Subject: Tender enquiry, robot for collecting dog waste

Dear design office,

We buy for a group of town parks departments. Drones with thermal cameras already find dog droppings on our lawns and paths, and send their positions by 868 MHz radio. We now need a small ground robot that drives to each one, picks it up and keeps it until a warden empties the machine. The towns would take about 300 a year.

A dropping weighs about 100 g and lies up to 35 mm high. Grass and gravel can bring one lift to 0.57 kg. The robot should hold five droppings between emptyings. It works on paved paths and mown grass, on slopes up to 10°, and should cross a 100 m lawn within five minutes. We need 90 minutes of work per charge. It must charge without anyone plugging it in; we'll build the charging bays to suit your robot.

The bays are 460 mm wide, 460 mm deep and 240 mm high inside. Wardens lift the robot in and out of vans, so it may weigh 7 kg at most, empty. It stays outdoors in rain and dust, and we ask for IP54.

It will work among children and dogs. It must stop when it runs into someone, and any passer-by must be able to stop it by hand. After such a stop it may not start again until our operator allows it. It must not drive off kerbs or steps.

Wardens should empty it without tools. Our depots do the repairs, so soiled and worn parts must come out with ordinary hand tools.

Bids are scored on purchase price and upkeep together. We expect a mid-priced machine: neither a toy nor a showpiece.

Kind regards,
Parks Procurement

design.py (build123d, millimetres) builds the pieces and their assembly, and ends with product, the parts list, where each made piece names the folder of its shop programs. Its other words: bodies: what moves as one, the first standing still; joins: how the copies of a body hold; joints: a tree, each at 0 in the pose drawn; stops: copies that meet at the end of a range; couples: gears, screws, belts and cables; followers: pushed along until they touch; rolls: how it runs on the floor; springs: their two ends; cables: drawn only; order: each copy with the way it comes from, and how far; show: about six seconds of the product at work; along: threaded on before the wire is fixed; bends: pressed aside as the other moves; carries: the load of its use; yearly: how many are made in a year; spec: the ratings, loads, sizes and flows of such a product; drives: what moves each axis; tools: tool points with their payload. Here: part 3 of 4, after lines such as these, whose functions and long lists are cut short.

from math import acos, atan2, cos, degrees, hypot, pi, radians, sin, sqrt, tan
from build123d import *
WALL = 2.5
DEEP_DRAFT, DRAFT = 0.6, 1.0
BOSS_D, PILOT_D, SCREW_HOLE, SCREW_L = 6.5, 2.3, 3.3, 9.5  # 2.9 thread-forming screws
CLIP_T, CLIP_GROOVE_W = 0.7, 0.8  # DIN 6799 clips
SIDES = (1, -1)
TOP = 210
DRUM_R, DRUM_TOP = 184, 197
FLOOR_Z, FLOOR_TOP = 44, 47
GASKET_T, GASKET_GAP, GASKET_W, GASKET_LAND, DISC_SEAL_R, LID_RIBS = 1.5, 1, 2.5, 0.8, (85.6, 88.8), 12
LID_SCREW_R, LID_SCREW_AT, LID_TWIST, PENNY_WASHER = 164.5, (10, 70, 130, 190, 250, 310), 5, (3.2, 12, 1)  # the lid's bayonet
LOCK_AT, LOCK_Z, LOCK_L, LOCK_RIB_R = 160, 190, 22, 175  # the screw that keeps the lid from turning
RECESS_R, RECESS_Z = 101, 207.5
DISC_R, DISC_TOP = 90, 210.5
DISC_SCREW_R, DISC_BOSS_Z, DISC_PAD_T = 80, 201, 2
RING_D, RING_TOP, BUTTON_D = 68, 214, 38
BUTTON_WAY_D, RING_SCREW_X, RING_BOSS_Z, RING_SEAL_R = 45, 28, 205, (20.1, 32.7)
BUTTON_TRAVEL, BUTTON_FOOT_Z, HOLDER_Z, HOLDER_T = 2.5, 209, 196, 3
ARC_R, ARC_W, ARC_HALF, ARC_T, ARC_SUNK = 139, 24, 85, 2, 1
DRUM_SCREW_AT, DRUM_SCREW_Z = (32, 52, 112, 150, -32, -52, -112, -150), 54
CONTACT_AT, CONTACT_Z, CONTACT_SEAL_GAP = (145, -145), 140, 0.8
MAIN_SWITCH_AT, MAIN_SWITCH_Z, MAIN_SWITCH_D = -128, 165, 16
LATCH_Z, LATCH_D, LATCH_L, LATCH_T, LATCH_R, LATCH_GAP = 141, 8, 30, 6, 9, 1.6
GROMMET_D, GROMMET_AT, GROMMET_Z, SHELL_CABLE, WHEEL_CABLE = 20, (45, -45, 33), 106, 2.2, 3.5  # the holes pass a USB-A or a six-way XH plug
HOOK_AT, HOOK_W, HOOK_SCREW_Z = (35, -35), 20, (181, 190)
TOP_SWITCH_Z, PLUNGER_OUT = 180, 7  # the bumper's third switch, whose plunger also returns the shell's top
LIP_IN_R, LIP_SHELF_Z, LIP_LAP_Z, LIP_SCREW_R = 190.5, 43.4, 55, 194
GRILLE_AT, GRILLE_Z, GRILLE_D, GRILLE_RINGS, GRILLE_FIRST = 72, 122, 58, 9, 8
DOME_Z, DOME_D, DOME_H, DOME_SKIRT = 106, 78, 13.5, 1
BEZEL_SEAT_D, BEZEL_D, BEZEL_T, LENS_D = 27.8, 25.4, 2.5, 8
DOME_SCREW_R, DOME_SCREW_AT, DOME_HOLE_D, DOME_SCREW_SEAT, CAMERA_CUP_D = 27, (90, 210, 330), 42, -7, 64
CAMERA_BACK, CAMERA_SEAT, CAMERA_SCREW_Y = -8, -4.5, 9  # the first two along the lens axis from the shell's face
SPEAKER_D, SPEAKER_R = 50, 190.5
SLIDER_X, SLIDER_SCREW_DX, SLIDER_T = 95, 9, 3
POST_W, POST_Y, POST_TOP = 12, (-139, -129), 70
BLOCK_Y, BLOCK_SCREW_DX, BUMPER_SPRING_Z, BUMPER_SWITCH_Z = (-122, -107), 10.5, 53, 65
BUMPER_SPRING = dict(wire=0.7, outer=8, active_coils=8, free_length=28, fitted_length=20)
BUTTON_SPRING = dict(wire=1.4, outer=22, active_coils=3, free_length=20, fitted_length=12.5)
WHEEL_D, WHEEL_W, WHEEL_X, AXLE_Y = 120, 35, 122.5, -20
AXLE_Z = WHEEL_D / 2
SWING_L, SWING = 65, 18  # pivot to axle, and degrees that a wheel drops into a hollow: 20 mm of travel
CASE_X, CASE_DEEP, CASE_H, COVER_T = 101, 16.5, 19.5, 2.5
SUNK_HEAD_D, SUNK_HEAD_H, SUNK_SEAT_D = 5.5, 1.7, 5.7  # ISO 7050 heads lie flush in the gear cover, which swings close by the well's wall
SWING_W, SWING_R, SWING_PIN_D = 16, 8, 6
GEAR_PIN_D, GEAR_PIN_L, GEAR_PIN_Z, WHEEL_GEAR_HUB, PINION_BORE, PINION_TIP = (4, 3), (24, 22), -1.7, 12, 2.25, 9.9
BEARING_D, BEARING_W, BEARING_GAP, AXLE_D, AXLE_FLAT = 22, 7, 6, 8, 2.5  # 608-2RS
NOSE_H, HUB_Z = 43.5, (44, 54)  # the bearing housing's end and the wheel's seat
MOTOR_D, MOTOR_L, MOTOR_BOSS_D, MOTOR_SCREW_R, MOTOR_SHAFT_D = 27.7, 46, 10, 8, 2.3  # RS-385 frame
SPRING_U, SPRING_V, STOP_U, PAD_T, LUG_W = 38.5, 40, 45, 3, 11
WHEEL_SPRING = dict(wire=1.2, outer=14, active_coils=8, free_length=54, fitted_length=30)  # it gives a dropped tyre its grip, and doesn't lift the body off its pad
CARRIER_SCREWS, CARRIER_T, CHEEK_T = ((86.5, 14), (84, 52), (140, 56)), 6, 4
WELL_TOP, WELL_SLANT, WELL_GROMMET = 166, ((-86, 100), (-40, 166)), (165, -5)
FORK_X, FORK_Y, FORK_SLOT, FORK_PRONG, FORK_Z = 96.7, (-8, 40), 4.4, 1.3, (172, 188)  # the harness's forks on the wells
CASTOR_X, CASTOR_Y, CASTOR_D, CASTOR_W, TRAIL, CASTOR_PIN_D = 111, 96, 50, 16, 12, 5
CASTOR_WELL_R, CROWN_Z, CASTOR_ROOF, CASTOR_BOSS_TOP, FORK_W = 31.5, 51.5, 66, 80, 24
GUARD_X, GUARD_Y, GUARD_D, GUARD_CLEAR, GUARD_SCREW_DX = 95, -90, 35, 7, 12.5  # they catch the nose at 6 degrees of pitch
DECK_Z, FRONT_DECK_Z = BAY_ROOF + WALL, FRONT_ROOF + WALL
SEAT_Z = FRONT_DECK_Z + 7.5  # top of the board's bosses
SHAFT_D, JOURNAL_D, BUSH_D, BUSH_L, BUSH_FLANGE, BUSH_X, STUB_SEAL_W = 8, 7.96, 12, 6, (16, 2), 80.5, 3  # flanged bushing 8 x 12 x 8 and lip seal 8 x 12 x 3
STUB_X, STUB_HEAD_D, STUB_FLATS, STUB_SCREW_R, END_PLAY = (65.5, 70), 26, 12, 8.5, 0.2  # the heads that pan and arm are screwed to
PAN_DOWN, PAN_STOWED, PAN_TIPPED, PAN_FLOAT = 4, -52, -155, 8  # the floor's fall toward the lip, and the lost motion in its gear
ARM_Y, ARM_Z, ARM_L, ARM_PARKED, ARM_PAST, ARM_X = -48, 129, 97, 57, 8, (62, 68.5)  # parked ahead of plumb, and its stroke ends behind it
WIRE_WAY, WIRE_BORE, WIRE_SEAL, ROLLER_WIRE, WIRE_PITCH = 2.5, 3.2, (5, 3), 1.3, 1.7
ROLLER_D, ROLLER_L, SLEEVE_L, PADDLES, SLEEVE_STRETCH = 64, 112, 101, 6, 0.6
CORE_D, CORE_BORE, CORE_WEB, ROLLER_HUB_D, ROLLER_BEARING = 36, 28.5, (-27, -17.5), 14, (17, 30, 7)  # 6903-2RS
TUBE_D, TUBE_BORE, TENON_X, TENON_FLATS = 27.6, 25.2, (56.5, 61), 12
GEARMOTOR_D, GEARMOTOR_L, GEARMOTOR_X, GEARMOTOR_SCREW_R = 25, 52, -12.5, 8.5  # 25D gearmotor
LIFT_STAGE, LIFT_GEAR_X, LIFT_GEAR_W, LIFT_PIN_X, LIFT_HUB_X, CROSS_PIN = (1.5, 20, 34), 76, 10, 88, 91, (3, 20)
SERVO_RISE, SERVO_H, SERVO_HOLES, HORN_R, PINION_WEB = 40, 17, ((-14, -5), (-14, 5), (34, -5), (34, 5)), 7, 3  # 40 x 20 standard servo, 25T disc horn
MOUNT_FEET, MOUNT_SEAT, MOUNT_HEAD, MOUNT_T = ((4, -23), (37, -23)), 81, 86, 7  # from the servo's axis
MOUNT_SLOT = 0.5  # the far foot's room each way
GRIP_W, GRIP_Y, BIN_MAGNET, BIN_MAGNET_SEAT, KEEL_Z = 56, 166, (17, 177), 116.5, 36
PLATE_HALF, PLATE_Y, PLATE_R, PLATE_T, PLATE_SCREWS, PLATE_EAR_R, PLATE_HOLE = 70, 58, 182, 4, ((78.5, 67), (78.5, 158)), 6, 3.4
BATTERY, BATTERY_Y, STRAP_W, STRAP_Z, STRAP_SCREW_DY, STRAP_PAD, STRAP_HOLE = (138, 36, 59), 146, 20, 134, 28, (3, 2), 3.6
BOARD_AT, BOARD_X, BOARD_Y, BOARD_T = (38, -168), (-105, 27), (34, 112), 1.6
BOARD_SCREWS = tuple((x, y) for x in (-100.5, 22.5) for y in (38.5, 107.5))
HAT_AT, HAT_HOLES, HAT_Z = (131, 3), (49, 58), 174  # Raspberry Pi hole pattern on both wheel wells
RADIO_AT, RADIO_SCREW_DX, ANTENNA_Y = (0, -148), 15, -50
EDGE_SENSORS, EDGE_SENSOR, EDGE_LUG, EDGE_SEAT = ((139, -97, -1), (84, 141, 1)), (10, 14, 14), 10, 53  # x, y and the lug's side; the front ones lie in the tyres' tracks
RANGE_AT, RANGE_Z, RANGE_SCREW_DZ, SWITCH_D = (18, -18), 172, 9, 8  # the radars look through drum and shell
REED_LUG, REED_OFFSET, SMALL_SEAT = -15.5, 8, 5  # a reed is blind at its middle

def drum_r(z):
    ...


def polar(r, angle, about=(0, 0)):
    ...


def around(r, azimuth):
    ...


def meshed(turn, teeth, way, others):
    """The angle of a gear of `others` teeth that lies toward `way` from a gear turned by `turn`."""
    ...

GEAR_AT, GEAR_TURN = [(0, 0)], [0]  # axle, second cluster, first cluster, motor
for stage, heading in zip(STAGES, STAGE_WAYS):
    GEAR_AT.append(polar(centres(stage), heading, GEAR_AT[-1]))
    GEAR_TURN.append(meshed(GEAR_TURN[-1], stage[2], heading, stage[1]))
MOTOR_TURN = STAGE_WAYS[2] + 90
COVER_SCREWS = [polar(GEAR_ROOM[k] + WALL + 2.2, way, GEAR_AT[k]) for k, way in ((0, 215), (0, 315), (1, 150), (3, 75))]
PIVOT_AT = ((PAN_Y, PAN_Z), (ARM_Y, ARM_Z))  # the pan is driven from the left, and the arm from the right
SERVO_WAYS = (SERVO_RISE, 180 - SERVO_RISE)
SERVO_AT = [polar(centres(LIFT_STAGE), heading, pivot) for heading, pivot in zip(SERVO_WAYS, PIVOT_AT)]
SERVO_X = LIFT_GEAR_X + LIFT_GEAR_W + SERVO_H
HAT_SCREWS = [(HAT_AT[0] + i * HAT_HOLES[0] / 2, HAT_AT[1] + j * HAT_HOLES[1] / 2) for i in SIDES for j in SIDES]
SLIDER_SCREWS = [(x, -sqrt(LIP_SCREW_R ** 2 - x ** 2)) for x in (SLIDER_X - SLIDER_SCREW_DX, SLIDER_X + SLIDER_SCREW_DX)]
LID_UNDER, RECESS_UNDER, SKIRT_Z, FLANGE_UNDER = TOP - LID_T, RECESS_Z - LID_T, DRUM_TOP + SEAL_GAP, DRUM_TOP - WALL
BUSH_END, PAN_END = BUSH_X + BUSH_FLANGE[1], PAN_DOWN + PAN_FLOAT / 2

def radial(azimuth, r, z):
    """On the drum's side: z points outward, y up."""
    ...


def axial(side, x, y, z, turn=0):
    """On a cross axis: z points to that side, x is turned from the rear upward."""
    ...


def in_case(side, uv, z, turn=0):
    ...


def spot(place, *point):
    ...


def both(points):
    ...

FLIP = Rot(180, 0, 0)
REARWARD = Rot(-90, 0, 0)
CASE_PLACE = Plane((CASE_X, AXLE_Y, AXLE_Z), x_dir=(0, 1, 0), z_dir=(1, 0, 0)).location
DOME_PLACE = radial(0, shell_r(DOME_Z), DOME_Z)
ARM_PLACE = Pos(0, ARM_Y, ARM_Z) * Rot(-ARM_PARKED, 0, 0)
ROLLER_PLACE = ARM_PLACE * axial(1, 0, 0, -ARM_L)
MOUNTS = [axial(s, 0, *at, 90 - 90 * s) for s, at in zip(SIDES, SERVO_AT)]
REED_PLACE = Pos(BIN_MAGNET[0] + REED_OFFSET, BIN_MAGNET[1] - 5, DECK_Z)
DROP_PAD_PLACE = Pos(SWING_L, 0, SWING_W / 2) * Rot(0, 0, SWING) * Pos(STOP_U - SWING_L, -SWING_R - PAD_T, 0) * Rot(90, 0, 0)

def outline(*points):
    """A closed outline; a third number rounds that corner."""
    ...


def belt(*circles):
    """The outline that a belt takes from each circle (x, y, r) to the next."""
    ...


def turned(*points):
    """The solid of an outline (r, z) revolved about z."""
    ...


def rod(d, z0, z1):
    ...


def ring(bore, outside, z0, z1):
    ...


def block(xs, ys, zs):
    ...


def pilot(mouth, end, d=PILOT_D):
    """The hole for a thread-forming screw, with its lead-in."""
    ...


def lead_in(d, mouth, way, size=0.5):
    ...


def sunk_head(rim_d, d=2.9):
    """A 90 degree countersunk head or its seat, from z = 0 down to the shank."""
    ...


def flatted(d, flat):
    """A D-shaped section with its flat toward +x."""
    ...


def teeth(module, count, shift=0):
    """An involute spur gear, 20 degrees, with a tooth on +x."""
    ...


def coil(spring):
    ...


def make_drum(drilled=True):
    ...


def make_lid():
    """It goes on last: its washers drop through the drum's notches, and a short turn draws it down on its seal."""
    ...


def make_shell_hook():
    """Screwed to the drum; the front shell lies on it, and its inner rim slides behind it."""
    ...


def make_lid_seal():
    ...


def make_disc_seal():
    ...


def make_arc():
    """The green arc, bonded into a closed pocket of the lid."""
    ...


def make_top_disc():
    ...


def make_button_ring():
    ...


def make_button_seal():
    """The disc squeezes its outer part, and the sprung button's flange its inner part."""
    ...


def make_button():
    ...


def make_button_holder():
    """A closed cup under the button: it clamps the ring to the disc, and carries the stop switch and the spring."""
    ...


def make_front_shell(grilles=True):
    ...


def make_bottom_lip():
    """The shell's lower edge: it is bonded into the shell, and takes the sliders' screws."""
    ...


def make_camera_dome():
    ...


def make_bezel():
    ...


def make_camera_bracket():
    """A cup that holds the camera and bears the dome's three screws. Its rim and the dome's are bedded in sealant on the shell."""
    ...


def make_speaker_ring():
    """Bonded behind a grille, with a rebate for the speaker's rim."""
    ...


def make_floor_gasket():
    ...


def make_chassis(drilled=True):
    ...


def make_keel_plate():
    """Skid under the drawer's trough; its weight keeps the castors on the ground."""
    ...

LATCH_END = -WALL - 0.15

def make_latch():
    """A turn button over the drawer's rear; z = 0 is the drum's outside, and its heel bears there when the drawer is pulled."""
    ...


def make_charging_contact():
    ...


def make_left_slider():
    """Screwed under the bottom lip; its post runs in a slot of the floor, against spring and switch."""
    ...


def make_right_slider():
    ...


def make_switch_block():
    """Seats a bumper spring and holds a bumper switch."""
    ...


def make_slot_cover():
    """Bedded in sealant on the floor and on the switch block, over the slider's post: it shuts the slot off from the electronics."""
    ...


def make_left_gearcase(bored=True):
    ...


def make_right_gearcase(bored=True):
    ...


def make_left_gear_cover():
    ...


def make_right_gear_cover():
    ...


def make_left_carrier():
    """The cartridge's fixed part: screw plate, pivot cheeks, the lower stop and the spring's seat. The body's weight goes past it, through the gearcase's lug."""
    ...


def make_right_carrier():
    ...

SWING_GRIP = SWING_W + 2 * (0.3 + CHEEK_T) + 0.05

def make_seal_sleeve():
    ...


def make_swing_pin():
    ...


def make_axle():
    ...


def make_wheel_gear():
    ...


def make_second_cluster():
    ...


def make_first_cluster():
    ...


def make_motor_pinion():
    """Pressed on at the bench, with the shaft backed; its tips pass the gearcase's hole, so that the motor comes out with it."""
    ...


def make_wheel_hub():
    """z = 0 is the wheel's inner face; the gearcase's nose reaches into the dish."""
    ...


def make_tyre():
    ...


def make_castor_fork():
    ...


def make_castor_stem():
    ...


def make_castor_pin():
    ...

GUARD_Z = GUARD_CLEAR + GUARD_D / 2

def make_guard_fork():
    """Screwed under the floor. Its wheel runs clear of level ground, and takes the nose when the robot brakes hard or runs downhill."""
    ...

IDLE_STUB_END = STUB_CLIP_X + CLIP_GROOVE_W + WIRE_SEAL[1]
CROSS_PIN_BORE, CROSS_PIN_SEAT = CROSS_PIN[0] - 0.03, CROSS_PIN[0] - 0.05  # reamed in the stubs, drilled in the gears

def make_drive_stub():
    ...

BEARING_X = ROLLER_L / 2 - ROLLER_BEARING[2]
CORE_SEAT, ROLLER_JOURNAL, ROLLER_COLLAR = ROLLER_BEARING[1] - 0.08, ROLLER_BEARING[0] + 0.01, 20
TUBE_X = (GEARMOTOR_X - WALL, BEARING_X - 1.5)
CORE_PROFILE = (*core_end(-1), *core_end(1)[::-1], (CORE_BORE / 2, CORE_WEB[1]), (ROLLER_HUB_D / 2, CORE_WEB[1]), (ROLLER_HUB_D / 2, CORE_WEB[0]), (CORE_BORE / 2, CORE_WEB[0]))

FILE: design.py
ROLLER_HUB_PROFILE = ((0, CORE_WEB[0]), (ROLLER_HUB_D / 2 + 0.05, CORE_WEB[0]), (ROLLER_HUB_D / 2 + 0.05, CORE_WEB[1] - 0.6), (ROLLER_HUB_D / 2 - 0.55, CORE_WEB[1]), (0, CORE_WEB[1]))
HUB_HOLE = (4.1, 1.55)  # the gearmotor's 4 mm D shaft
ROLLER_STUB_END = ((0, TENON_X[1]), (ROLLER_JOURNAL / 2 - 0.5, TENON_X[1]), (ROLLER_JOURNAL / 2, TENON_X[1] - 0.5), (ROLLER_JOURNAL / 2, BEARING_X), (ROLLER_COLLAR / 2, BEARING_X))
ROLLER_STUB_PROFILE = (*ROLLER_STUB_END, (ROLLER_COLLAR / 2, TUBE_X[1] - 0.5), (0, TUBE_X[1] - 0.5))
MOTOR_STUB_PROFILE = (*ROLLER_STUB_END, (ROLLER_COLLAR / 2, TUBE_X[1]), (TUBE_BORE / 2 + 0.03, TUBE_X[1]), (TUBE_BORE / 2 + 0.03, TUBE_X[1] - 4.5), (TUBE_BORE / 2 - 0.47, TUBE_X[1] - 5), (0, TUBE_X[1] - 5))
TUBE_NOSE_HOLE = 7.2
TUBE_PROFILE = ((TUBE_NOSE_HOLE / 2, TUBE_X[0]), (TUBE_D / 2, TUBE_X[0]), (TUBE_D / 2, TUBE_X[1]), (TUBE_BORE / 2 + 0.3, TUBE_X[1]), (TUBE_BORE / 2, TUBE_X[1] - 0.3), (TUBE_BORE / 2, GEARMOTOR_X),
                (TUBE_NOSE_HOLE / 2, GEARMOTOR_X))


def make_motor_tube():
    with BuildPart() as tube:
        add(turned(*TUBE_PROFILE))
        with GridLocations(2 * GEARMOTOR_SCREW_R, 1, 2, 1):
            add(rod(SCREW_HOLE, TUBE_X[0], GEARMOTOR_X), mode=Mode.SUBTRACT)
    return tube.part


def make_motor_stub():
    """Knurled and pressed into the tube; its flats take the motor's torque, and the wires leave through the seal in its end."""
    with BuildPart() as stub:
        add(turned(*MOTOR_STUB_PROFILE))
        for s in SIDES:
            add(block((s * TENON_FLATS / 2, s * CORE_D), (-CORE_D, CORE_D), (TENON_X[0] - 0.3, TENON_X[1])), mode=Mode.SUBTRACT)
        add([rod(WIRE_BORE, 0, TENON_X[1]), rod(WIRE_SEAL[0], TENON_X[1] - WIRE_SEAL[1], TENON_X[1])], mode=Mode.SUBTRACT)
    return stub.part


def make_roller_stub():
    return turned(*ROLLER_STUB_PROFILE)


def make_roller_core():
    """Knurled under the silicone sleeve."""
    return turned(*CORE_PROFILE)


def make_roller_hub():
    """Knurled and pressed into the core's web; it takes the motor's flat, which would strip the acetal."""
    with BuildPart() as hub:
        add(turned(*ROLLER_HUB_PROFILE))
        extrude(flatted(*HUB_HOLE), ROLLER_L, both=True, mode=Mode.SUBTRACT)
    return hub.part


def make_roller_sleeve():
    """Its soft paddles just reach hard ground; they bend on turf and on the comb, and fold over a stone."""
    with BuildPart() as sleeve:
        with BuildSketch():
            Circle(CORE_D / 2 + 1.5)
            with PolarLocations(0, PADDLES):
                add(outline((CORE_D / 2, -2), (ROLLER_D / 2, -0.9, 0.6), (ROLLER_D / 2, 0.9, 0.6), (CORE_D / 2, 2)))
            Circle(CORE_D / 2 - SLEEVE_STRETCH, mode=Mode.SUBTRACT)  # stretched over the core
        extrude(amount=SLEEVE_L / 2, both=True)
    return sleeve.part


LIFT_DISH = (BUSH_FLANGE[0] + 5, BUSH_END + END_PLAY - LIFT_GEAR_X)
PINION_DISH, HORN_PILOT, HORN_HOLE = 21, 6.1, 3.2


def make_lift_gear():
    """Dished over the bushing, so that the tooth force passes through that. The arm's cross pin is tight in its drilled hole.
    The pan's lies in the notch, which lets the pan float on the ground, and fall over with a knock at the top of its swing."""
    module, _, count = LIFT_STAGE
    hub, pin = LIFT_HUB_X - LIFT_GEAR_X, LIFT_PIN_X - LIFT_GEAR_X
    with BuildPart() as gear:
        extrude(teeth(module, count), LIFT_GEAR_W)
        add(rod(CROSS_PIN[1], LIFT_GEAR_W, hub))
        add([rod(LIFT_DISH[0], 0, LIFT_DISH[1]), rod(SHAFT_D, 0, hub), lead_in(SHAFT_D, LIFT_DISH[1], 1)], mode=Mode.SUBTRACT)
        for s in SIDES:
            add(Rot(0, 0, s * PAN_FLOAT / 2) * block((-CROSS_PIN[1], CROSS_PIN[1]), (-CROSS_PIN[0] / 2, CROSS_PIN[0] / 2), (pin - CROSS_PIN[0] / 2 - 0.1, hub)), mode=Mode.SUBTRACT)
        add(Pos(0, 0, pin) * REARWARD * rod(CROSS_PIN_SEAT, -CROSS_PIN[1], CROSS_PIN[1]), mode=Mode.SUBTRACT)
    return gear.part


def make_servo_pinion():
    module, count, _ = LIFT_STAGE
    with BuildPart() as gear:
        extrude(teeth(module, count), LIFT_GEAR_W)
        add([rod(PINION_DISH, 0, LIFT_GEAR_W - PINION_WEB), rod(HORN_PILOT, 0, LIFT_GEAR_W)], mode=Mode.SUBTRACT)
        with PolarLocations(HORN_R, 4):
            add(rod(HORN_HOLE, 0, LIFT_GEAR_W), mode=Mode.SUBTRACT)
    return gear.part


def make_servo_mount():
    """A frame for the servo's lugs, on a leg that sits over two bosses of the liner, in the plane of the teeth; z is the distance from the robot's middle.
    The near boss locates it; the far one stands in a slot, and only keeps it from turning."""
    (u0, v), (u1, _) = MOUNT_FEET
    lugs, r, socket = SERVO_X - 2.5, 5.5, BOSS_D + 0.2
    slot = lambda d, z: Pos(u1, v, z) * belt((-MOUNT_SLOT, 0, d / 2), (MOUNT_SLOT, 0, d / 2))
    with BuildPart() as mount:
        extrude(Pos(0, 0, lugs - MOUNT_T) * outline((-18.5, 14, 3), (-18.5, -10, 3), (u0 - r / 2, v - r, 3), (u1 + r, v - r, r - 0.5), (u1 + r, 14, 3)), MOUNT_T)
        extrude(Pos(0, 0, MOUNT_SEAT - 2) * belt((u0, v, r - 0.5), (u1 + MOUNT_SLOT, v, r - 0.5)), lugs - MOUNT_SEAT + 2)
        add(block((-10.3, 30.3), (-10.3, 10.3), (lugs - MOUNT_T, lugs)), mode=Mode.SUBTRACT)
        with Locations(*SERVO_HOLES):
            add(pilot(lugs, lugs - MOUNT_T), mode=Mode.SUBTRACT)
        for d, z0, z1 in ((socket, MOUNT_SEAT - 2, MOUNT_SEAT), (SCREW_HOLE, MOUNT_SEAT, MOUNT_HEAD), (6.5, MOUNT_HEAD, lugs)):
            add(Pos(u0, v) * rod(d, z0, z1), mode=Mode.SUBTRACT)
            extrude(slot(d, z0), z1 - z0, mode=Mode.SUBTRACT)
        add(Pos(u0, v) * lead_in(socket, MOUNT_SEAT - 2, 1), mode=Mode.SUBTRACT)
        extrude(slot(socket + 1, MOUNT_SEAT - 2), 0.5, taper=45, mode=Mode.SUBTRACT)
    return mount.part


# ================================================================ electrics
STRAP_HALF, STRAP_H, STRAP_END = BATTERY[1] / 2 + 2.5, DECK_Z + BATTERY[2] + STRAP_PAD[1] - STRAP_Z, STRAP_SCREW_DY + 5
STRAP_T = 1


def make_battery_strap():
    t, y = STRAP_T, STRAP_HALF
    side = lambda s: [(s * y, STRAP_H, t), (s * y, 0, 2 * t), (s * STRAP_END, 0), (s * STRAP_END, t), (s * (y + t), t, t), (s * (y + t), STRAP_H + t, 2 * t)]
    with BuildPart() as strap:
        extrude(Plane.YZ * outline(*side(1), *side(-1)[::-1]), STRAP_W / 2, both=True)
        with GridLocations(1, 2 * STRAP_SCREW_DY, 1, 2):
            add(rod(STRAP_HOLE, 0, t), mode=Mode.SUBTRACT)
    return strap.part


def make_battery_pad():
    with BuildPart() as pad:
        with BuildSketch():
            RectangleRounded(STRAP_W, BATTERY[1] - 2, 2)
        extrude(amount=STRAP_PAD[0])
    return pad.part


def make_control_board():
    with BuildPart() as board:
        extrude(outline(*[(BOARD_X[i], BOARD_Y[j]) for i, j in ((0, 0), (1, 0), (1, 1), (0, 1))]), BOARD_T)
        with Locations(*BOARD_SCREWS):
            add(rod(3.2, 0, BOARD_T), mode=Mode.SUBTRACT)
    return board.part


# ================================================================ bought parts but for the lens, its window and its seal
def screw(d, length, head_d, head_h, point=0):
    """A pan head screw with a cross recess; point: the length of a thread-forming tip."""
    tip = (0.1 * d, point) if point else (0.38 * d, 0.12 * d)
    with BuildPart() as part:
        add(turned((0, -length), (tip[0], -length), (d / 2, tip[1] - length), (d / 2, 0), (head_d / 2, 0), (head_d / 2, 0.5 * head_h), (0.32 * head_d, head_h), (0, head_h)))
        with PolarLocations(0, 2, angular_range=180):
            add(block((-0.26 * head_d, 0.26 * head_d), (-0.06 * head_d, 0.06 * head_d), (0.45 * head_h, head_h)), mode=Mode.SUBTRACT)
    return part.part


def sunk_screw(d, length, point):
    """A countersunk thread-forming screw with a cross recess; its length includes the head."""
    with BuildPart() as part:
        add(turned((0, -length), (0.1 * d, -length), (d / 2, point - length), (d / 2, 0), (0, 0)))
        add(sunk_head(SUNK_HEAD_D, d))
        with PolarLocations(0, 2, angular_range=180):
            add(block((-0.26 * SUNK_HEAD_D, 0.26 * SUNK_HEAD_D), (-0.06 * SUNK_HEAD_D, 0.06 * SUNK_HEAD_D), (-0.6 * SUNK_HEAD_H, 0)), mode=Mode.SUBTRACT)
    return part.part


def button_screw(length):
    with BuildPart() as part:
        add(turned((0, -length), (1.15, -length), (1.5, 0.36 - length), (1.5, 0), (2.85, 0), (2.85, 0.25), (2.3, 1), (1.3, 1.65), (0, 1.65)))
        with BuildSketch(Plane.XY.offset(0.6)):
            RegularPolygon(1, 6, major_radius=False)
        extrude(amount=2, mode=Mode.SUBTRACT)
    return part.part


def nut(d, across, height):
    with BuildPart() as part:
        with BuildSketch():
            RegularPolygon(across / 2, 6, major_radius=False)
            Circle(d / 2, mode=Mode.SUBTRACT)
        extrude(amount=height)
    return part.part


def clip(groove, outside):
    """DIN 6799, open toward +x."""
    with BuildPart() as part:
        add(ring(groove, outside, 0, CLIP_T))
        add(block((0, outside), (-0.43 * groove, 0.43 * groove), (0, CLIP_T)), mode=Mode.SUBTRACT)
    return part.part


def dowel(d, length):
    return turned((0, 0), (0.4 * d, 0), (d / 2, d / 10), (d / 2, length - d / 10), (0.4 * d, length), (0, length))


def o_ring(bore, cord):
    with BuildPart() as part:
        Torus((bore + cord) / 2, cord / 2)
    return part.part


def grommet(cable):
    """Slit from its rim to its hole, so that it goes round a lead that has its plug on; the wall's hole squeezes the slit shut."""
    r = GROMMET_D / 2 + 0.4
    return turned((r - 2, -1.5), (r + 1.2, -1.5, 0.7), (r + 1.2, 0), (r, 0), (r, WALL), (r + 2, WALL), (r + 2, WALL + 1.5, 0.7), (cable / 2, WALL + 1.5), (cable / 2, WALL), (r - 2, WALL))


def make_bushing():
    r, bore = BUSH_D / 2 + 0.04, SHAFT_D / 2 + 0.02
    return turned((bore + 0.3, BUSH_FLANGE[1]), (BUSH_FLANGE[0] / 2, BUSH_FLANGE[1]), (BUSH_FLANGE[0] / 2, 0), (r, 0), (r, 0.5 - BUSH_L), (r - 0.4, -BUSH_L), (bore + 0.3, -BUSH_L), (bore, 0.3 - BUSH_L),
                  (bore, BUSH_FLANGE[1] - 0.3))


def make_wire_seal():
    with BuildPart() as seal:
        add(rod(WIRE_SEAL[0] + 0.4, 0, WIRE_SEAL[1]))
        with GridLocations(WIRE_PITCH, 1, 2, 1):
            add(rod(ROLLER_WIRE, 0, WIRE_SEAL[1]), mode=Mode.SUBTRACT)
    return seal.part


def small_wheel(d):
    r, half, bore = d / 2, CASTOR_W / 2, CASTOR_PIN_D / 2 + 0.08
    side = lambda s: [(r - 0.4, s * (half - 1), 1.5), (r - 3.2, s * (half - 1)), (r - 3.4, s * 1.3, 1), (5.2, s * 1.3, 1), (5, s * half), (bore + 0.4, s * half), (bore, s * (half - 0.4))]
    return turned((r, 0), *side(1), *side(-1)[::-1])


def make_wheel_motor():
    with BuildPart() as motor:
        add(turned((0, 2), (MOTOR_BOSS_D / 2, 2), (MOTOR_BOSS_D / 2, 0), (MOTOR_D / 2, 0, 1), (MOTOR_D / 2, -38), (13.2, -38), (13.2, -MOTOR_L, 1), (0, -MOTOR_L)))
        add(rod(MOTOR_SHAFT_D + 0.1, -30, 2), mode=Mode.SUBTRACT)
        with GridLocations(2 * MOTOR_SCREW_R, 1, 2, 1):
            add(rod(2.5, -4, 0), mode=Mode.SUBTRACT)
    return motor.part


def make_gearmotor():
    with BuildPart() as motor:
        add(turned((0, 2.5), (3.5, 2.5), (3.5, 0), (GEARMOTOR_D / 2, 0), (GEARMOTOR_D / 2, -21), (12.2, -21), (12.2, -GEARMOTOR_L, 1), (0, -GEARMOTOR_L)))
        add(rod(4.1, -10, 2.5), mode=Mode.SUBTRACT)
        with GridLocations(2 * GEARMOTOR_SCREW_R, 1, 2, 1):
            add(rod(3, -5.5, 0), mode=Mode.SUBTRACT)
    return motor.part


def make_gearmotor_shaft():
    with BuildPart() as shaft:
        add(rod(4, -9.9, 12.5))
        add(block((1.5, 3), (-3, 3), (4, 13)), mode=Mode.SUBTRACT)
    return shaft.part


def make_servo():
    with BuildPart() as servo:
        extrude(Pos(0, 0, -27) * outline((-10, -10, 1.5), (30, -10, 1.5), (30, 10, 1.5), (-10, 10, 1.5)), 37)
        extrude(outline((-17.2, -9.5, 1), (37.2, -9.5, 1), (37.2, 9.5, 1), (-17.2, 9.5, 1)), 2.5)
        add(rod(13, 10, 11.5))
        add(rod(6.1, 4, 11.5), mode=Mode.SUBTRACT)
        with Locations(*SERVO_HOLES):
            add(rod(3.8, 0, 2.5), mode=Mode.SUBTRACT)
    return servo.part


def make_servo_horn():
    with BuildPart() as horn:
        add(turned((0, 4.1), (3, 4.1), (3, 11.7), (4.5, 11.7), (4.5, SERVO_H - 3.5), (10, SERVO_H - 3.5), (10, SERVO_H), (3, SERVO_H), (3, SERVO_H + 2), (0, SERVO_H + 2)))
        with PolarLocations(HORN_R, 4):
            add(rod(3, SERVO_H - 3.5, SERVO_H), mode=Mode.SUBTRACT)
    return horn.part


def make_camera():
    with BuildPart() as camera:
        add(block((-12.5, 12.5), (-12.5, 12.5), (0, 1.5)))
        add(block((-7.5, 7.5), (-7.5, 7.5), (1.5, 6)))
        extrude(belt((0, -CAMERA_SCREW_Y, 2.4), (0, CAMERA_SCREW_Y, 2.4)), 6)
        add(turned((0, 6), (6, 6), (6, 12), (6.7, 12), (6.7, 15.8), (3, 15.8), (2.5, 15), (0, 15.6)))  # M12 x 0.5 lens
        with GridLocations(1, 2 * CAMERA_SCREW_Y, 1, 2):
            add(rod(2, 0, 6), mode=Mode.SUBTRACT)
    return camera.part


def make_speaker():
    r = SPEAKER_D / 2
    return turned((0, -2.8), (9, -2.8), (9, -1.2), (r - 4, 0), (r, 0), (r, 2), (r - 2.5, 2), (6, 0.6), (0, 1.6))


def make_battery():
    with BuildPart() as battery:
        Box(*BATTERY, align=(Align.CENTER, Align.CENTER, Align.MIN))
        fillet(battery.edges(), 2)
    return battery.part


def card(xs, ys, holes, *parts):
    """A bought circuit board with its larger parts."""
    with BuildPart() as board:
        extrude(outline(*[(xs[i], ys[j], 2) for i, j in ((0, 0), (1, 0), (1, 1), (0, 1))]), 1.6)
        for px, py, height in parts:
            add(block(px, py, (1.6, 1.6 + height)))
        with Locations(*holes):
            add(rod(2.7, 0, 1.6), mode=Mode.SUBTRACT)
    return board.part


HAT_PATTERN = [(x - HAT_AT[0], y - HAT_AT[1]) for x, y in HAT_SCREWS]


def make_computer():
    return card((-28, 28), (-52.5, 32.5), HAT_PATTERN, ((22, 27), (-25, 25), 8.5), ((10, 26), (-55, -33.5), 13.5), ((-8, 8), (-55, -37), 16), ((-26, -11), (-55, -37), 16), ((-4, 12), (-5, 11), 9),
                ((-29.5, -22), (17, 26), 3), ((-29.5, -22), (-10.5, 10), 3), ((-30.5, -15.5), (-25, -18), 6))


def make_receiver():
    return card((-28, 28), (-32.5, 32.5), HAT_PATTERN, ((-9, 9), (-11, 11), 2.5), ((22, 27), (-25, 25), 8.5), ((6, 14), (20, 28), 5))


def make_radio():
    return card((-18, 18), (-10, 10), [(s * RADIO_SCREW_DX, 0) for s in SIDES], ((-8, 8), (-9, 3), 3), ((-6, 6), (5, 9), 6))


def make_antenna():
    with BuildPart() as antenna:
        add(block((-19, 19), (-19, 19), (-2.5, 0)))
        add(block((-14, 14), (-14, 14), (-7, -2.5)))
    return antenna.part


def make_edge_sensor():
    w, l, h = EDGE_SENSOR
    with BuildPart() as sensor:
        add(block((-w / 2, w / 2), (-l / 2, l / 2), (FLOOR_Z - EDGE_SEAT, FLOOR_Z - EDGE_SEAT + h)))
        extrude(belt((0, 0, 3.5), (EDGE_LUG, 0, 3.5)), 2)
        add(Pos(EDGE_LUG, 0) * rod(3.2, 0, 2), mode=Mode.SUBTRACT)
        with GridLocations(1, 6, 1, 2):
            add(rod(4, FLOOR_Z - EDGE_SEAT, FLOOR_Z - EDGE_SEAT + 0.6), mode=Mode.SUBTRACT)
    return sensor.part


def make_reed_switch():
    with BuildPart() as switch:
        add(block((-11.5, 11.5), (-4.5, 4.5), (0, SMALL_SEAT + 1.5)))
        extrude(Pos(0, 0, SMALL_SEAT) * belt((0, 0, 3.5), (REED_LUG, 0, 3.5)), 1.5)
        add(Pos(REED_LUG, 0) * rod(2.5, 0, 10), mode=Mode.SUBTRACT)
    return switch.part

def make_range_sensor():
    """Its face and its two tapped posts look toward +z."""
    with BuildPart() as sensor:
        extrude(Pos(0, 0, -1.5) * outline((-9, -13, 2), (9, -13, 2), (9, 13, 2), (-9, 13, 2)), -8)
        with GridLocations(1, 2 * RANGE_SCREW_DZ, 1, 2):
            add(rod(5, -1.5, 0))
            add(rod(3, -5, 0), mode=Mode.SUBTRACT)
    return sensor.part


def make_bumper_switch():
    return turned((1.6, -1), (5, -1), (5, 0), (SWITCH_D / 2, 0), (SWITCH_D / 2, 19), (0, 19), (0, 10), (1.6, 10))


def make_stop_switch():
    with BuildPart() as switch:
        add(block((-6, 6), (-6, 6), (0, 7)))
        add(rod(SWITCH_D, -6.5, 0))
        add(rod(5.1, 1, 7), mode=Mode.SUBTRACT)
    return switch.part


def make_main_switch():
    return turned((0, 2.5), (6, 2.5), (6, 2), (8.5, 2), (9.5, 1), (9.5, 0), (8, 0), (8, -16), (6, -16), (6, -24), (0, -24))


# ================================================================ where the copies stand
def copies(name, *numbers):
    return [f"{name}-{n}" for n in numbers]


def run(name, count, group=1):
    """The copies of a name that belong to one group, when each group has count of them."""
    return copies(name, *range(count * (group - 1) + 1, count * group + 1))


# Left and right of the pan, then of the arm
PIVOT_STUBS = [axial(s, 0, *pivot, turn) for pivot, turn in zip(PIVOT_AT, (PAN_STOWED, 0)) for s in SIDES]
DRIVE_STUBS, IDLE_STUBS = PIVOT_STUBS[::3], PIVOT_STUBS[1:3]
LIFT_TURNS = (PAN_STOWED - PAN_FLOAT / 2, 90)  # the pan's weight lays its cross pin on one flank of the notch
LIFTS = [axial(s, LIFT_GEAR_X, *pivot, turn) for s, pivot, turn in zip(SIDES, PIVOT_AT, LIFT_TURNS)]
PINIONS = [axial(s, LIFT_GEAR_X, *at, meshed(turn, LIFT_STAGE[2], heading, LIFT_STAGE[1])) for s, at, turn, heading in zip(SIDES, SERVO_AT, LIFT_TURNS, SERVO_WAYS)]
SERVO_PLACES = [mount * Pos(0, 0, SERVO_X) * FLIP for mount in MOUNTS]
HORNS = [place * Pos(0, 0, SERVO_X - LIFT_GEAR_X) * FLIP for place in PINIONS]
CASES = [Pos((s - 1) * CASE_X, 0, 0) * CASE_PLACE for s in SIDES]
TRAIN = [[in_case(s, at, 0, turn) for s in SIDES] for at, turn in zip(GEAR_AT, GEAR_TURN)]
MOTORS = [in_case(s, GEAR_AT[3], CASE_H, MOTOR_TURN) * FLIP for s in SIDES]
WHEELS = [axial(s, WHEEL_X, AXLE_Y, AXLE_Z) for s in SIDES]
PIVOTS = [in_case(s, (SWING_L, 0), -0.3 - CHEEK_T, 180) for s in SIDES]
PADS = [place for s in SIDES for place in (Pos((s - 1) * (CASE_X + SWING_W / 2), 0, 0) * CASE_PLACE * DROP_PAD_PLACE, Pos(s * (CASE_X + SWING_W / 2), AXLE_Y, WELL_TOP))]
WHEEL_SPRINGS = [Pos(s * (CASE_X + SWING_W / 2), AXLE_Y + SPRING_U, AXLE_Z + SPRING_V) * REARWARD for s in SIDES]
CASTORS = [Pos(s * CASTOR_X, CASTOR_Y, 0) for s in SIDES]
CASTOR_AXLES = [place * axial(s, 0, TRAIL, CASTOR_D / 2, 90) for s, place in zip(SIDES, CASTORS)]
GUARDS = [Pos(s * GUARD_X, GUARD_Y, 0) for s in SIDES]
GUARD_AXLES = [place * axial(s, 0, 0, GUARD_Z, 90) for s, place in zip(SIDES, GUARDS)]
BUSHES = [place * Pos(0, 0, BUSH_X) for place in PIVOT_STUBS] + [place * at for place in CASTORS for at in (Pos(0, 0, CASTOR_ROOF) * FLIP, Pos(0, 0, CASTOR_BOSS_TOP))]
ROLLER_ENDS = [ROLLER_PLACE, ROLLER_PLACE * FLIP]
WIRE_SEALS = [ARM_PLACE * axial(1, x, 0, z) for x, z in ((IDLE_STUB_END - WIRE_SEAL[1] + 0.5, 0), (TENON_X[1] - WIRE_SEAL[1], -ARM_L))]
GEARMOTOR_PLACE = ROLLER_PLACE * Pos(0, 0, GEARMOTOR_X) * FLIP
SPEAKERS = [radial(s * GRILLE_AT, SPEAKER_R, GRILLE_Z) for s in SIDES]
BUMPER_SPRINGS = [Pos(s * SLIDER_X, POST_Y[1] - 4, BUMPER_SPRING_Z) * REARWARD for s in SIDES]
LEANING = Rot(-DEEP_DRAFT, 0, 0)
BUMPER_SWITCHES = [Pos(s * SLIDER_X, BLOCK_Y[0], BUMPER_SWITCH_Z) * REARWARD for s in SIDES] + [radial(0, drum_r(TOP_SWITCH_Z), TOP_SWITCH_Z) * LEANING * FLIP]
PANEL_NUTS = [place * Pos(0, 0, z) for place, z in zip(BUMPER_SWITCHES, (BLOCK_Y[1] - BLOCK_Y[0], BLOCK_Y[1] - BLOCK_Y[0], WALL + 0.1))] + [Pos(0, 0, HOLDER_Z) * FLIP]
EDGES = [Pos(s * x, y, EDGE_SEAT) * Rot(0, 0, 90 - 90 * s * lug) for s in SIDES for x, y, lug in EDGE_SENSORS]
RANGES = [radial(a, drum_r(RANGE_Z), RANGE_Z) * LEANING for a in RANGE_AT]
HOOK_SCREWS = [radial(a, drum_r(z) - WALL, z) * FLIP for a in HOOK_AT for z in HOOK_SCREW_Z]
LOCK_PLACE = radial(LOCK_AT, drum_r(LOCK_Z), LOCK_Z)
LID_SCREWS = [Pos(*around(LID_SCREW_R, a), FLANGE_UNDER) * FLIP for a in LID_SCREW_AT]
CONTACTS = [radial(a, drum_r(CONTACT_Z), CONTACT_Z) * LEANING for a in CONTACT_AT]
MAIN_SWITCH_PLACE = radial(MAIN_SWITCH_AT, drum_r(MAIN_SWITCH_Z), MAIN_SWITCH_Z) * LEANING
LATCH_PLACE = radial(180, drum_r(LATCH_Z), LATCH_Z) * LEANING
DRUM_SCREWS = [radial(a, drum_r(DRUM_SCREW_Z), DRUM_SCREW_Z) for a in DRUM_SCREW_AT]
GROMMETS = [radial(a, drum_r(GROMMET_Z) - WALL, GROMMET_Z) for a in GROMMET_AT]
DECK_TOP = HOLDER_Z + HOLDER_T

# ================================================================ cables
# Supply: 3-cell lithium pack, 11.1 V 8 Ah, with protection and thermistor -> J1 -> 15 A fuse -> main switch (J2). The base's charger -> contacts -> J3 -> 3 A fuse and diode -> pack.
# Logic rail, 5 V 3 A, from U1: controller, computer (J10), encoders, sensors and speaker amplifier. The computer feeds camera, receiver and radio.
# Motor rail, 11.1 V 10 A, behind relay K1. Its coil and K2's run through a 0.2 A fuse, the stop button (J4) and a transistor that opens when the controller's watchdog resets it.
# After a stop the controller keeps that transistor open until it is re-armed by radio. K2 at rest shorts both wheel motors, so that they brake whenever the rail is off.
# Servo rail, 6 V 5 A, from U2 on the motor rail: pan servo (J8) and arm servo (J9), on one serial bus that reads back their position, current and temperature.
# Wheel motors and Hall encoders: U3 and U4, limited to 1.8 A, J5 and J6. Roller gearmotor: U5, limited to 1.8 A, J7 (a plug-in screw terminal, so that the bare wires pull through the arm's pivot); U8 measures its current.
# Bumper switches: J11, J12, J17. Edge sensors: front J19, J20, rear J14, J15. Radars: J21 (four ways), J22 (five: the fifth grounds its address pin). Speakers: J13, J23. Drawer reed switch: J16.
FRONT_ROW, REAR_ROW = BOARD_Y[0] + 4.5, BOARD_Y[1] - 4.5
SOCKETS = {"J1": (-55, 105.5), "J2": (-38, 105.5), "J5": (-100.5, 77), "J6": (-100.5, 58), "J7": (-100.5, 91), "J8": (-41, 47.5), "J9": (-55, 47.5), "J10": (22.5, 93),
           **{name: (x, REAR_ROW) for name, x in (("J15", -89), ("J3", -78), ("J4", -28), ("J16", -10.5), ("J14", 8.5))},
           **{name: (x, FRONT_ROW) for name, x in (("J12", -90), ("J20", -81), ("J23", -72), ("J22", -60), ("J17", -38), ("J21", -17), ("J13", -4), ("J19", 5), ("J11", 14))}}
UP, DOWN, BACK, AHEAD = (0, 0, 1), (0, 0, -1), (0, 1, 0), (0, -1, 0)
CABLE_BEND = 3.1  # diameters of radius


def cable(d, colour, *corners):
    """Straight runs and round bends; each corner is a place on the frame, or (body, place)."""
    owners, points = zip(*[(p[0], Vector(p[1])) if isinstance(p[0], str) else ("frame", Vector(p)) for p in corners])
    ways = [(b - a).normalized() for a, b in zip(points, points[1:])]
    through = [(owners[0], points[0], ways[0])]
    for owner, corner, into, onward in zip(owners[1:], points[1:], ways, ways[1:]):
        reach = d * max(1, CABLE_BEND * tan(radians(into.get_angle(onward) / 2)))
        through += [(owner, corner - into * reach, into), (owner, corner + onward * reach, onward)]
    through.append((owners[-1], points[-1], ways[-1]))
    return {"d": d, "finish": f"{colour} rubber", "through": [[owner, *[[round(v, 3) for v in vector] for vector in vectors]] for owner, *vectors in through]}


def plug(name, z, dx=0, dy=0):
    """From a socket up to the height z."""
    x, y = BOARD_AT[0] + SOCKETS[name][0] + dx, BOARD_AT[1] + SOCKETS[name][1] + dy
    return [(x, y, SEAT_Z + BOARD_T), (x, y, z)]


def astern(s, z):
    """Through the forks on a wheel well, past the hood."""
    return [(s * FORK_X, y, z) for y in (FORK_Y[0] - 24, FORK_Y[1] + 20)]


def through_wall(azimuth):
    """Out through a grommet of the drum, into the gap behind the shell."""
    return [(*around(r, azimuth), GROMMET_Z) for r in (168, 193)]


def header(s, y, z):
    """Down from the height z into the computer's pin header, or the receiver's."""
    return [(s * HAT_AT[0] + HAT_HOLES[0] / 2, y, height) for height in (z, HAT_Z + 10.1)]


cables = [
    cable(4, "red", *plug("J2", 174.3), *astern(-1, 174.3), spot(MAIN_SWITCH_PLACE, 0, 0, -44), spot(MAIN_SWITCH_PLACE, 0, 0, -24)),
    cable(4, "red", *plug("J1", 178.6), *astern(-1, 178.6), (-88, 90, 178), (-88, BATTERY_Y, 150), (-BATTERY[0] / 2, BATTERY_Y, 150)),
    cable(2, "black", *plug("J3", 182, -1.25), *astern(-1, 182), (-96, 100, 182), (-99, 118, 150), *[spot(CONTACTS[1], 0, 0, CONTACT_SEAL_GAP - z) for z in (19, 11)]),
    cable(2, "red", *plug("J3", 186, 1.25), (-20, -40, 181.5), *astern(1, 181.5), (96, 100, 181.5), (99, 118, 150), *[spot(CONTACTS[0], 0, 0, CONTACT_SEAL_GAP - z) for z in (19, 11)]),
    cable(3.6, "orange", *plug("J8", 178), (70, -48, 173.9), *astern(1, 173.9), (144, 80, 173.9), *[spot(SERVO_PLACES[0], 10, 0, z) for z in (-41, -27)]),
    cable(3.6, "orange", *plug("J9", 184), (-100, -112, 184), (-144, -89, 184), *[spot(SERVO_PLACES[1], 10, 0, z) for z in (-41, -27)]),
    cable(1.5, "black", *plug("J16", 179), *astern(1, 179), (84, 112, 178), (70, 122, 187), (30, 150, 187), (30, 171, 187), (46, 171, 172), *[spot(REED_PLACE, x, 0, 3) for x in (19, 11.5)]),  # over the battery, clear of the lid's fork
    cable(2, "blue", *plug("J17", TOP_SWITCH_Z), *[spot(BUMPER_SWITCHES[2], 0, 0, z) for z in (30, 19)]),
    cable(3, "grey", *plug("J10", 195), *header(1, -18, 195)),
    cable(2, "grey", *header(1, 2, 191)[::-1], (100, -16, 191), (-85, -16, 191), *header(-1, -4, 191)),
    cable(2, "grey", *[(RADIO_AT[0] + 4, RADIO_AT[1] + 7, z) for z in (FRONT_DECK_Z + SMALL_SEAT + 7.6, 192)], (120, -100, 192), (162, -26, 192), (162, -14, 192), *header(1, -6, 192)),
    # The lid's two leads lie in loops, so that it can be held 100 above the drum.
    cable(2, "yellow", *plug("J4", 190), (10, -108, 190), (-24, -108, 190), (-24, -46, 190), (0, -24, 185.5), (0, 0, 185.5), (0, 0, DECK_TOP - 6.5)),
    cable(1.8, "black", (-19, ANTENNA_Y, RECESS_UNDER - 1.5), (-28, ANTENNA_Y, RECESS_UNDER - 1.5), (-38, -62, 194), (-38, -118, 194), (-95, -95, 194), (-121, -30, 194), (-121, 27, 194), (-121, 27, HAT_Z + 6.6)),
    *[cable(ROLLER_WIRE, colour, *plug("J7", 187.7, dy=1.25 * k), (40, -70 + 1.25 * k, 187.7), (86, -46 + 1.25 * k, 187.7), *[spot(ARM_PLACE, IDLE_STUB_END + 4.6, k * WIRE_PITCH / 2, z) for z in (12, 0)],
            *[("roller arm", spot(ARM_PLACE, x, k * WIRE_PITCH / 2, z)) for x, z in ((63.3, 0), (63.3, 18 - ARM_L), (65.3, 10 - ARM_L), (65.3, -ARM_L), (GEARMOTOR_X + GEARMOTOR_L, -ARM_L))])
      for colour, k in (("red", 1), ("black", -1))],
    cable(SHELL_CABLE, "black", *[(HAT_AT[0], HAT_AT[1] - y, HAT_Z + 10) for y in (55, 70)], (108, -96, 150), (88, -134, 124), *through_wall(GROMMET_AT[2]), (*around(193, 26), 92),
          *[("bumper", at) for at in ((*around(193, 17), 70), spot(DOME_PLACE, 22, -44, -7), spot(DOME_PLACE, 0, -44, CAMERA_SEAT), spot(DOME_PLACE, 0, -12.5, CAMERA_SEAT))]),
]
for k, (s, hand) in enumerate(zip(SIDES, ("left", "right"))):
    (gx, gy), (front, rear), edge_top, motor = WELL_GROMMET, EDGE_SENSORS, FLOOR_Z + EDGE_SENSOR[2], (AXLE_Y + GEAR_AT[3][0], AXLE_Z + GEAR_AT[3][1])
    wheel_loop = [(gy - 22, 146), (gy - 26, 124), polar(26, 225, motor), polar(13.2, 225, motor)]  # slack for the swing arm's fall
    cables += [
        cable(WHEEL_CABLE, "black", *([*plug("J5", 185), (110, -92, 178)], [*plug("J6", 176), (-128, -84, 176)])[k], (s * (gx + 1), -48, 184), (s * gx, gy, 184), (s * gx, gy, 155),
              *[(f"{hand} swing arm", (s * (CASE_X + CASE_H + MOTOR_L - 3), *at)) for at in wheel_loop]),
        cable(2, "blue", *plug(("J11", "J12")[k], 168), (s * 82, -127, 168), (s * 84, -127, 110), (s * SLIDER_X, -94, 88), *[spot(BUMPER_SWITCHES[k], 0, 0, z) for z in (28, 19)]),
        cable(2, "blue", *plug(("J19", "J20")[k], 171), (s * 86, -133, 171), (s * 100, -126, 112), (s * front[0], front[1], 76), (s * front[0], front[1], edge_top)),
        cable(2, "blue", *plug(("J21", "J22")[k], RANGE_Z), *[spot(RANGES[k], 0, 0, -WALL - z) for z in (18, 9.5)]),
        cable(SHELL_CABLE, "white", *plug(("J13", "J23")[k], 180), (s * 96, -130, 180), (*around(166, GROMMET_AT[k]), 130), *through_wall(GROMMET_AT[k]), (*around(193, s * 52), 96),
              *[("bumper", spot(SPEAKERS[k], -s * x, y, -2)) for x, y in ((38, -12), (26, 0), (9, 0))]),
        cable(2, "blue", *plug(("J14", "J15")[k], (176.9, 184.3)[k]), *astern(s, (176.9, 184.3)[k]), (s * 104, 104, 184), (s * 108, 130, 130), (s * rear[0], rear[1], 76), (s * rear[0], rear[1], edge_top)),
    ]

if __name__ == "__main__":
    tapper, long_tapper, small_tapper = screw(2.9, SCREW_L, 5.5, 2.4, 2.3), screw(2.9, 13, 5.5, 2.4, 2.3), screw(2.2, 6.5, 4.2, 1.8, 1.75)
    m3, long_m3, m25, m2, penny_washer = button_screw(6), button_screw(8), screw(2.5, 6, 5, 2.1), screw(2, 8, 4, 1.6), ring(*PENNY_WASHER[:2], 0, PENNY_WASHER[2])
    clip4, clip5, clip6, contact_seal, sunk_tapper = clip(4, 9), clip(5, 11), clip(6, 12), ring(4, 12, 0, 1), sunk_screw(2.9, SCREW_L, 2.3)
    left_case, left_cover, left_carrier, left_slider = make_left_gearcase(), make_left_gear_cover(), make_left_carrier(), make_left_slider()
    axle, wheel_gear, second, first, pinion, hub, tyre = make_axle(), make_wheel_gear(), make_second_cluster(), make_first_cluster(), make_motor_pinion(), make_wheel_hub(), make_tyre()
    inner_ring, outer_ring, shaft_seal, seal_sleeve = ring(AXLE_D, 12.5, 0, BEARING_W), ring(12.7, BEARING_D, 0, BEARING_W), ring(11.8, BEARING_D + 0.2, -5, 0), make_seal_sleeve()
    motor, rotor, swing_pin, wheel_spring = make_wheel_motor(), rod(MOTOR_SHAFT_D, -29.9, 12), make_swing_pin(), coil(WHEEL_SPRING)
    second_pin, first_pin, cross_pin, pad = *map(dowel, GEAR_PIN_D, GEAR_PIN_L), dowel(*CROSS_PIN), turned((0, 0), (5, 0), (4.2, -PAD_T), (0, -PAD_T))
    fork, castor_stem, castor_pin, castor_wheel, bushing = make_castor_fork(), make_castor_stem(), make_castor_pin(), small_wheel(CASTOR_D), make_bushing()
    guard_fork, guard_wheel, hook, slot_cover = make_guard_fork(), small_wheel(GUARD_D), make_shell_hook(), make_slot_cover()
    servo, horn, mount, lift_gear, servo_pinion = make_servo(), make_servo_horn(), make_servo_mount(), make_lift_gear(), make_servo_pinion()
    drive_stub, stub_seal, wire_seal = make_drive_stub(), ring(JOURNAL_D - 0.2, BUSH_D + 0.2, -STUB_SEAL_W, 0), make_wire_seal()
    roller_inner, roller_outer = ring(ROLLER_BEARING[0], 21.2, 0, ROLLER_BEARING[2]), ring(21.4, ROLLER_BEARING[1], 0, ROLLER_BEARING[2])
    speaker, speaker_ring, switch_block, bumper_switch, bumper_spring, plunger = make_speaker(), make_speaker_ring(), make_switch_block(), make_bumper_switch(), coil(BUMPER_SPRING), rod(3, -PLUNGER_OUT, 5)
    edge_sensor, range_sensor, wall_grommet, well_grommet = make_edge_sensor(), make_range_sensor(), grommet(SHELL_CABLE), grommet(WHEEL_CABLE)
    contact, washer, contact_nut, small_nut = make_charging_contact(), ring(4.3, 9, 0, 0.8), nut(4, 7, 3.2), nut(SWITCH_D, 10, 2)
    bearings = [place * Pos(0, 0, z) for place in TRAIN[0] for z in (CASE_DEEP, CASE_DEEP + BEARING_W + BEARING_GAP)]
    assembly = Compound(children=[
        Location() * make_chassis(),  # Chassis-1
        Pos(0, 0, FLOOR_TOP - GASKET_GAP) * make_floor_gasket(),  # Floor gasket-1
        Pos(0, 0, KEEL_Z - PLATE_T) * make_keel_plate(),  # Keel plate-1
        *[Pos(x, y, KEEL_Z - PLATE_T) * FLIP * long_tapper for x, y in both(PLATE_SCREWS)],  # Keel screw
        Location() * make_drum(),  # Drum-1
        Location() * make_lid(),  # Lid-1
        Pos(0, 0, DRUM_TOP) * make_lid_seal(),  # Lid seal-1
        Pos(0, 0, TOP - ARC_SUNK) * make_arc(),  # Arc-1
        Pos(0, 0, RECESS_Z - GASKET_GAP) * make_disc_seal(),  # Disc seal-1
        Location() * make_top_disc(),  # Top disc-1
        Location() * make_button_ring(),  # Button ring-1
        Pos(0, 0, DISC_TOP + GASKET_GAP - GASKET_T) * make_button_seal(),  # Button seal-1
        Location() * make_button(),  # Button-1
        Location() * make_button_holder(),  # Button holder-1
        Pos(0, 0, DECK_TOP) * coil(BUTTON_SPRING),  # Button spring-1
        Pos(0, 0, DECK_TOP) * make_stop_switch(),  # Stop switch-1
        Pos(0, 0, DECK_TOP) * rod(5, 4, BUTTON_FOOT_Z - DECK_TOP),  # Stop plunger-1
        *[Pos(s * RING_SCREW_X, 0, RING_TOP - 2.2 - SCREW_L) * FLIP * tapper for s in SIDES],  # Ring screw
        *[Pos(*polar(DISC_SCREW_R, a), DISC_BOSS_Z - DISC_PAD_T) * FLIP * tapper for a in range(0, 360, 90)],  # Disc screw
        *[place * penny_washer for place in LID_SCREWS],  # Lid washer
        *[place * Pos(0, 0, PENNY_WASHER[2]) * tapper for place in LID_SCREWS],  # Lid screw
        LOCK_PLACE * screw(2.9, LOCK_L, 5.5, 2.4, 2.3),  # Lock screw-1
        *[Rot(0, 0, a) * hook for a in HOOK_AT],  # Shell hook
        *[place * tapper for place in HOOK_SCREWS],  # Hook screw
        *[place * tapper for place in DRUM_SCREWS],  # Drum screw
        Pos(0, ANTENNA_Y, RECESS_UNDER) * make_antenna(),  # Antenna-1
        *[place * Pos(0, 0, CONTACT_SEAL_GAP) * contact for place in CONTACTS],  # Charging contact
        *[place * Pos(0, 0, CONTACT_SEAL_GAP - 1) * contact_seal for place in CONTACTS],  # Contact seal
        *[place * Pos(0, 0, -WALL - 0.85) * washer for place in CONTACTS],  # Contact washer
        *[place * Pos(0, 0, -WALL - 4.05) * contact_nut for place in CONTACTS],  # Contact nut
        MAIN_SWITCH_PLACE * make_main_switch(),  # Main switch-1
        MAIN_SWITCH_PLACE * Pos(0, 0, -WALL - 3.3) * nut(MAIN_SWITCH_D, 19, 3),  # Switch nut-1
        LATCH_PLACE * make_latch(),  # Latch-1
        LATCH_PLACE * Pos(0, 0, LATCH_GAP / 2) * o_ring(LATCH_D, 2),  # Latch seal-1
        LATCH_PLACE * Pos(0, 0, LATCH_END) * FLIP * penny_washer,  # Latch washer-1
        LATCH_PLACE * Pos(0, 0, LATCH_END - PENNY_WASHER[2]) * FLIP * tapper,  # Latch screw-1
        *[place * wall_grommet for place in GROMMETS],  # Wall grommet
        *[Pos(x, y, WELL_TOP) * well_grommet for x, y in both([WELL_GROMMET])],  # Well grommet
        Location() * make_front_shell(),  # Front shell-1
        Location() * make_bottom_lip(),  # Bottom lip-1
        DOME_PLACE * make_camera_dome(),  # Camera dome-1
        DOME_PLACE * Pos(0, 0, DOME_H - BEZEL_T) * make_bezel(),  # Bezel-1
        DOME_PLACE * Pos(0, 0, DOME_H - 0.7) * o_ring(25, 1.5),  # Bezel seal-1
        DOME_PLACE * Pos(0, 0, DOME_H - 2) * rod(10, 0, 1),  # Window-1
        DOME_PLACE * Pos(0, 0, CAMERA_SEAT) * make_camera(),  # Camera-1
        DOME_PLACE * make_camera_bracket(),  # Camera bracket-1
        *[DOME_PLACE * Pos(0, s * CAMERA_SCREW_Y, CAMERA_BACK) * FLIP * m2 for s in SIDES],  # Camera screw
        *[DOME_PLACE * Pos(*polar(DOME_SCREW_R, a), DOME_SCREW_SEAT) * FLIP * long_tapper for a in DOME_SCREW_AT],  # Dome screw
        *[place * speaker_ring for place in SPEAKERS],  # Speaker ring
        *[place * speaker for place in SPEAKERS],  # Speaker
        Location() * left_slider,  # Left slider-1
        Location() * make_right_slider(),  # Right slider-1
        *[Pos(x, y, LIP_SHELF_Z - SLIDER_T) * FLIP * tapper for x, y in both(SLIDER_SCREWS)],  # Slider screw
        *[Pos(s * SLIDER_X, 0, 0) * switch_block for s in SIDES],  # Switch block
        *[Pos(s * SLIDER_X + k * BLOCK_SCREW_DX, sum(BLOCK_Y) / 2, FLOOR_Z) * FLIP * tapper for s in SIDES for k in SIDES],  # Block screw
        *[Pos(s * SLIDER_X, 0, 0) * slot_cover for s in SIDES],  # Slot cover
        *[place * bumper_spring for place in BUMPER_SPRINGS],  # Bumper spring
        *[place * bumper_switch for place in BUMPER_SWITCHES],  # Bumper switch
        *[place * plunger for place in BUMPER_SWITCHES],  # Bumper plunger
        *[place * small_nut for place in PANEL_NUTS],  # Panel nut
        *[place * edge_sensor for place in EDGES],  # Edge sensor
        *[place * Pos(EDGE_LUG, 0, 2) * tapper for place in EDGES],  # Edge screw
        *[place * Pos(0, 0, -WALL) * range_sensor for place in RANGES],  # Range sensor
        *[place * Pos(0, s * RANGE_SCREW_DZ) * m3 for place in RANGES for s in SIDES],  # Range screw
        CASES[0] * left_case,  # Left gearcase-1
        CASES[1] * make_right_gearcase(),  # Right gearcase-1
        CASES[0] * left_cover,  # Left gear cover-1
        CASES[1] * make_right_gear_cover(),  # Right gear cover-1
        CASES[0] * left_carrier,  # Left carrier-1
        CASES[1] * make_right_carrier(),  # Right carrier-1
        *[in_case(s, at, -COVER_T) * FLIP * sunk_tapper for s in SIDES for at in COVER_SCREWS],  # Cover screw
        *[Pos(x, y, FLOOR_Z - CARRIER_T) * FLIP * long_tapper for x, y in both(CARRIER_SCREWS)],  # Carrier screw
        *[place * motor for place in MOTORS],  # Wheel motor
        *[place * rotor for place in MOTORS],  # Wheel rotor
        *[place * Pos(s * MOTOR_SCREW_R, 0, CASE_H - CASE_DEEP) * m25 for place in MOTORS for s in SIDES],  # Motor screw
        *[place * pinion for place in TRAIN[3]],  # Motor pinion
        *[place * first for place in TRAIN[2]],  # First cluster
        *[place * Pos(0, 0, GEAR_PIN_Z) * first_pin for place in TRAIN[2]],  # First pin
        *[place * second for place in TRAIN[1]],  # Second cluster
        *[place * Pos(0, 0, GEAR_PIN_Z) * second_pin for place in TRAIN[1]],  # Second pin
        *[place * wheel_gear for place in TRAIN[0]],  # Wheel gear
        *[place * axle for place in TRAIN[0]],  # Axle
        *[place * inner_ring for place in bearings],  # Inner ring
        *[place * outer_ring for place in bearings],  # Outer ring
        *[place * seal_sleeve for place in TRAIN[0]],  # Seal sleeve
        *[place * Pos(0, 0, NOSE_H) * shaft_seal for place in TRAIN[0]],  # Shaft seal
        *[place * hub for place in WHEELS],  # Wheel hub
        *[place * tyre for place in WHEELS],  # Tyre
        *[place * Pos(0, 0, HUB_Z[1] + 0.1) * clip6 for place in TRAIN[0]],  # Wheel clip
        *[place * swing_pin for place in PIVOTS],  # Swing pin
        *[place * Pos(0, 0, SWING_GRIP + 0.05) * clip5 for place in PIVOTS],  # Swing clip
        *[place * wheel_spring for place in WHEEL_SPRINGS],  # Wheel spring
        *[place * pad for place in PADS],  # Stop pad
        *[place * fork for place in CASTORS],  # Castor fork
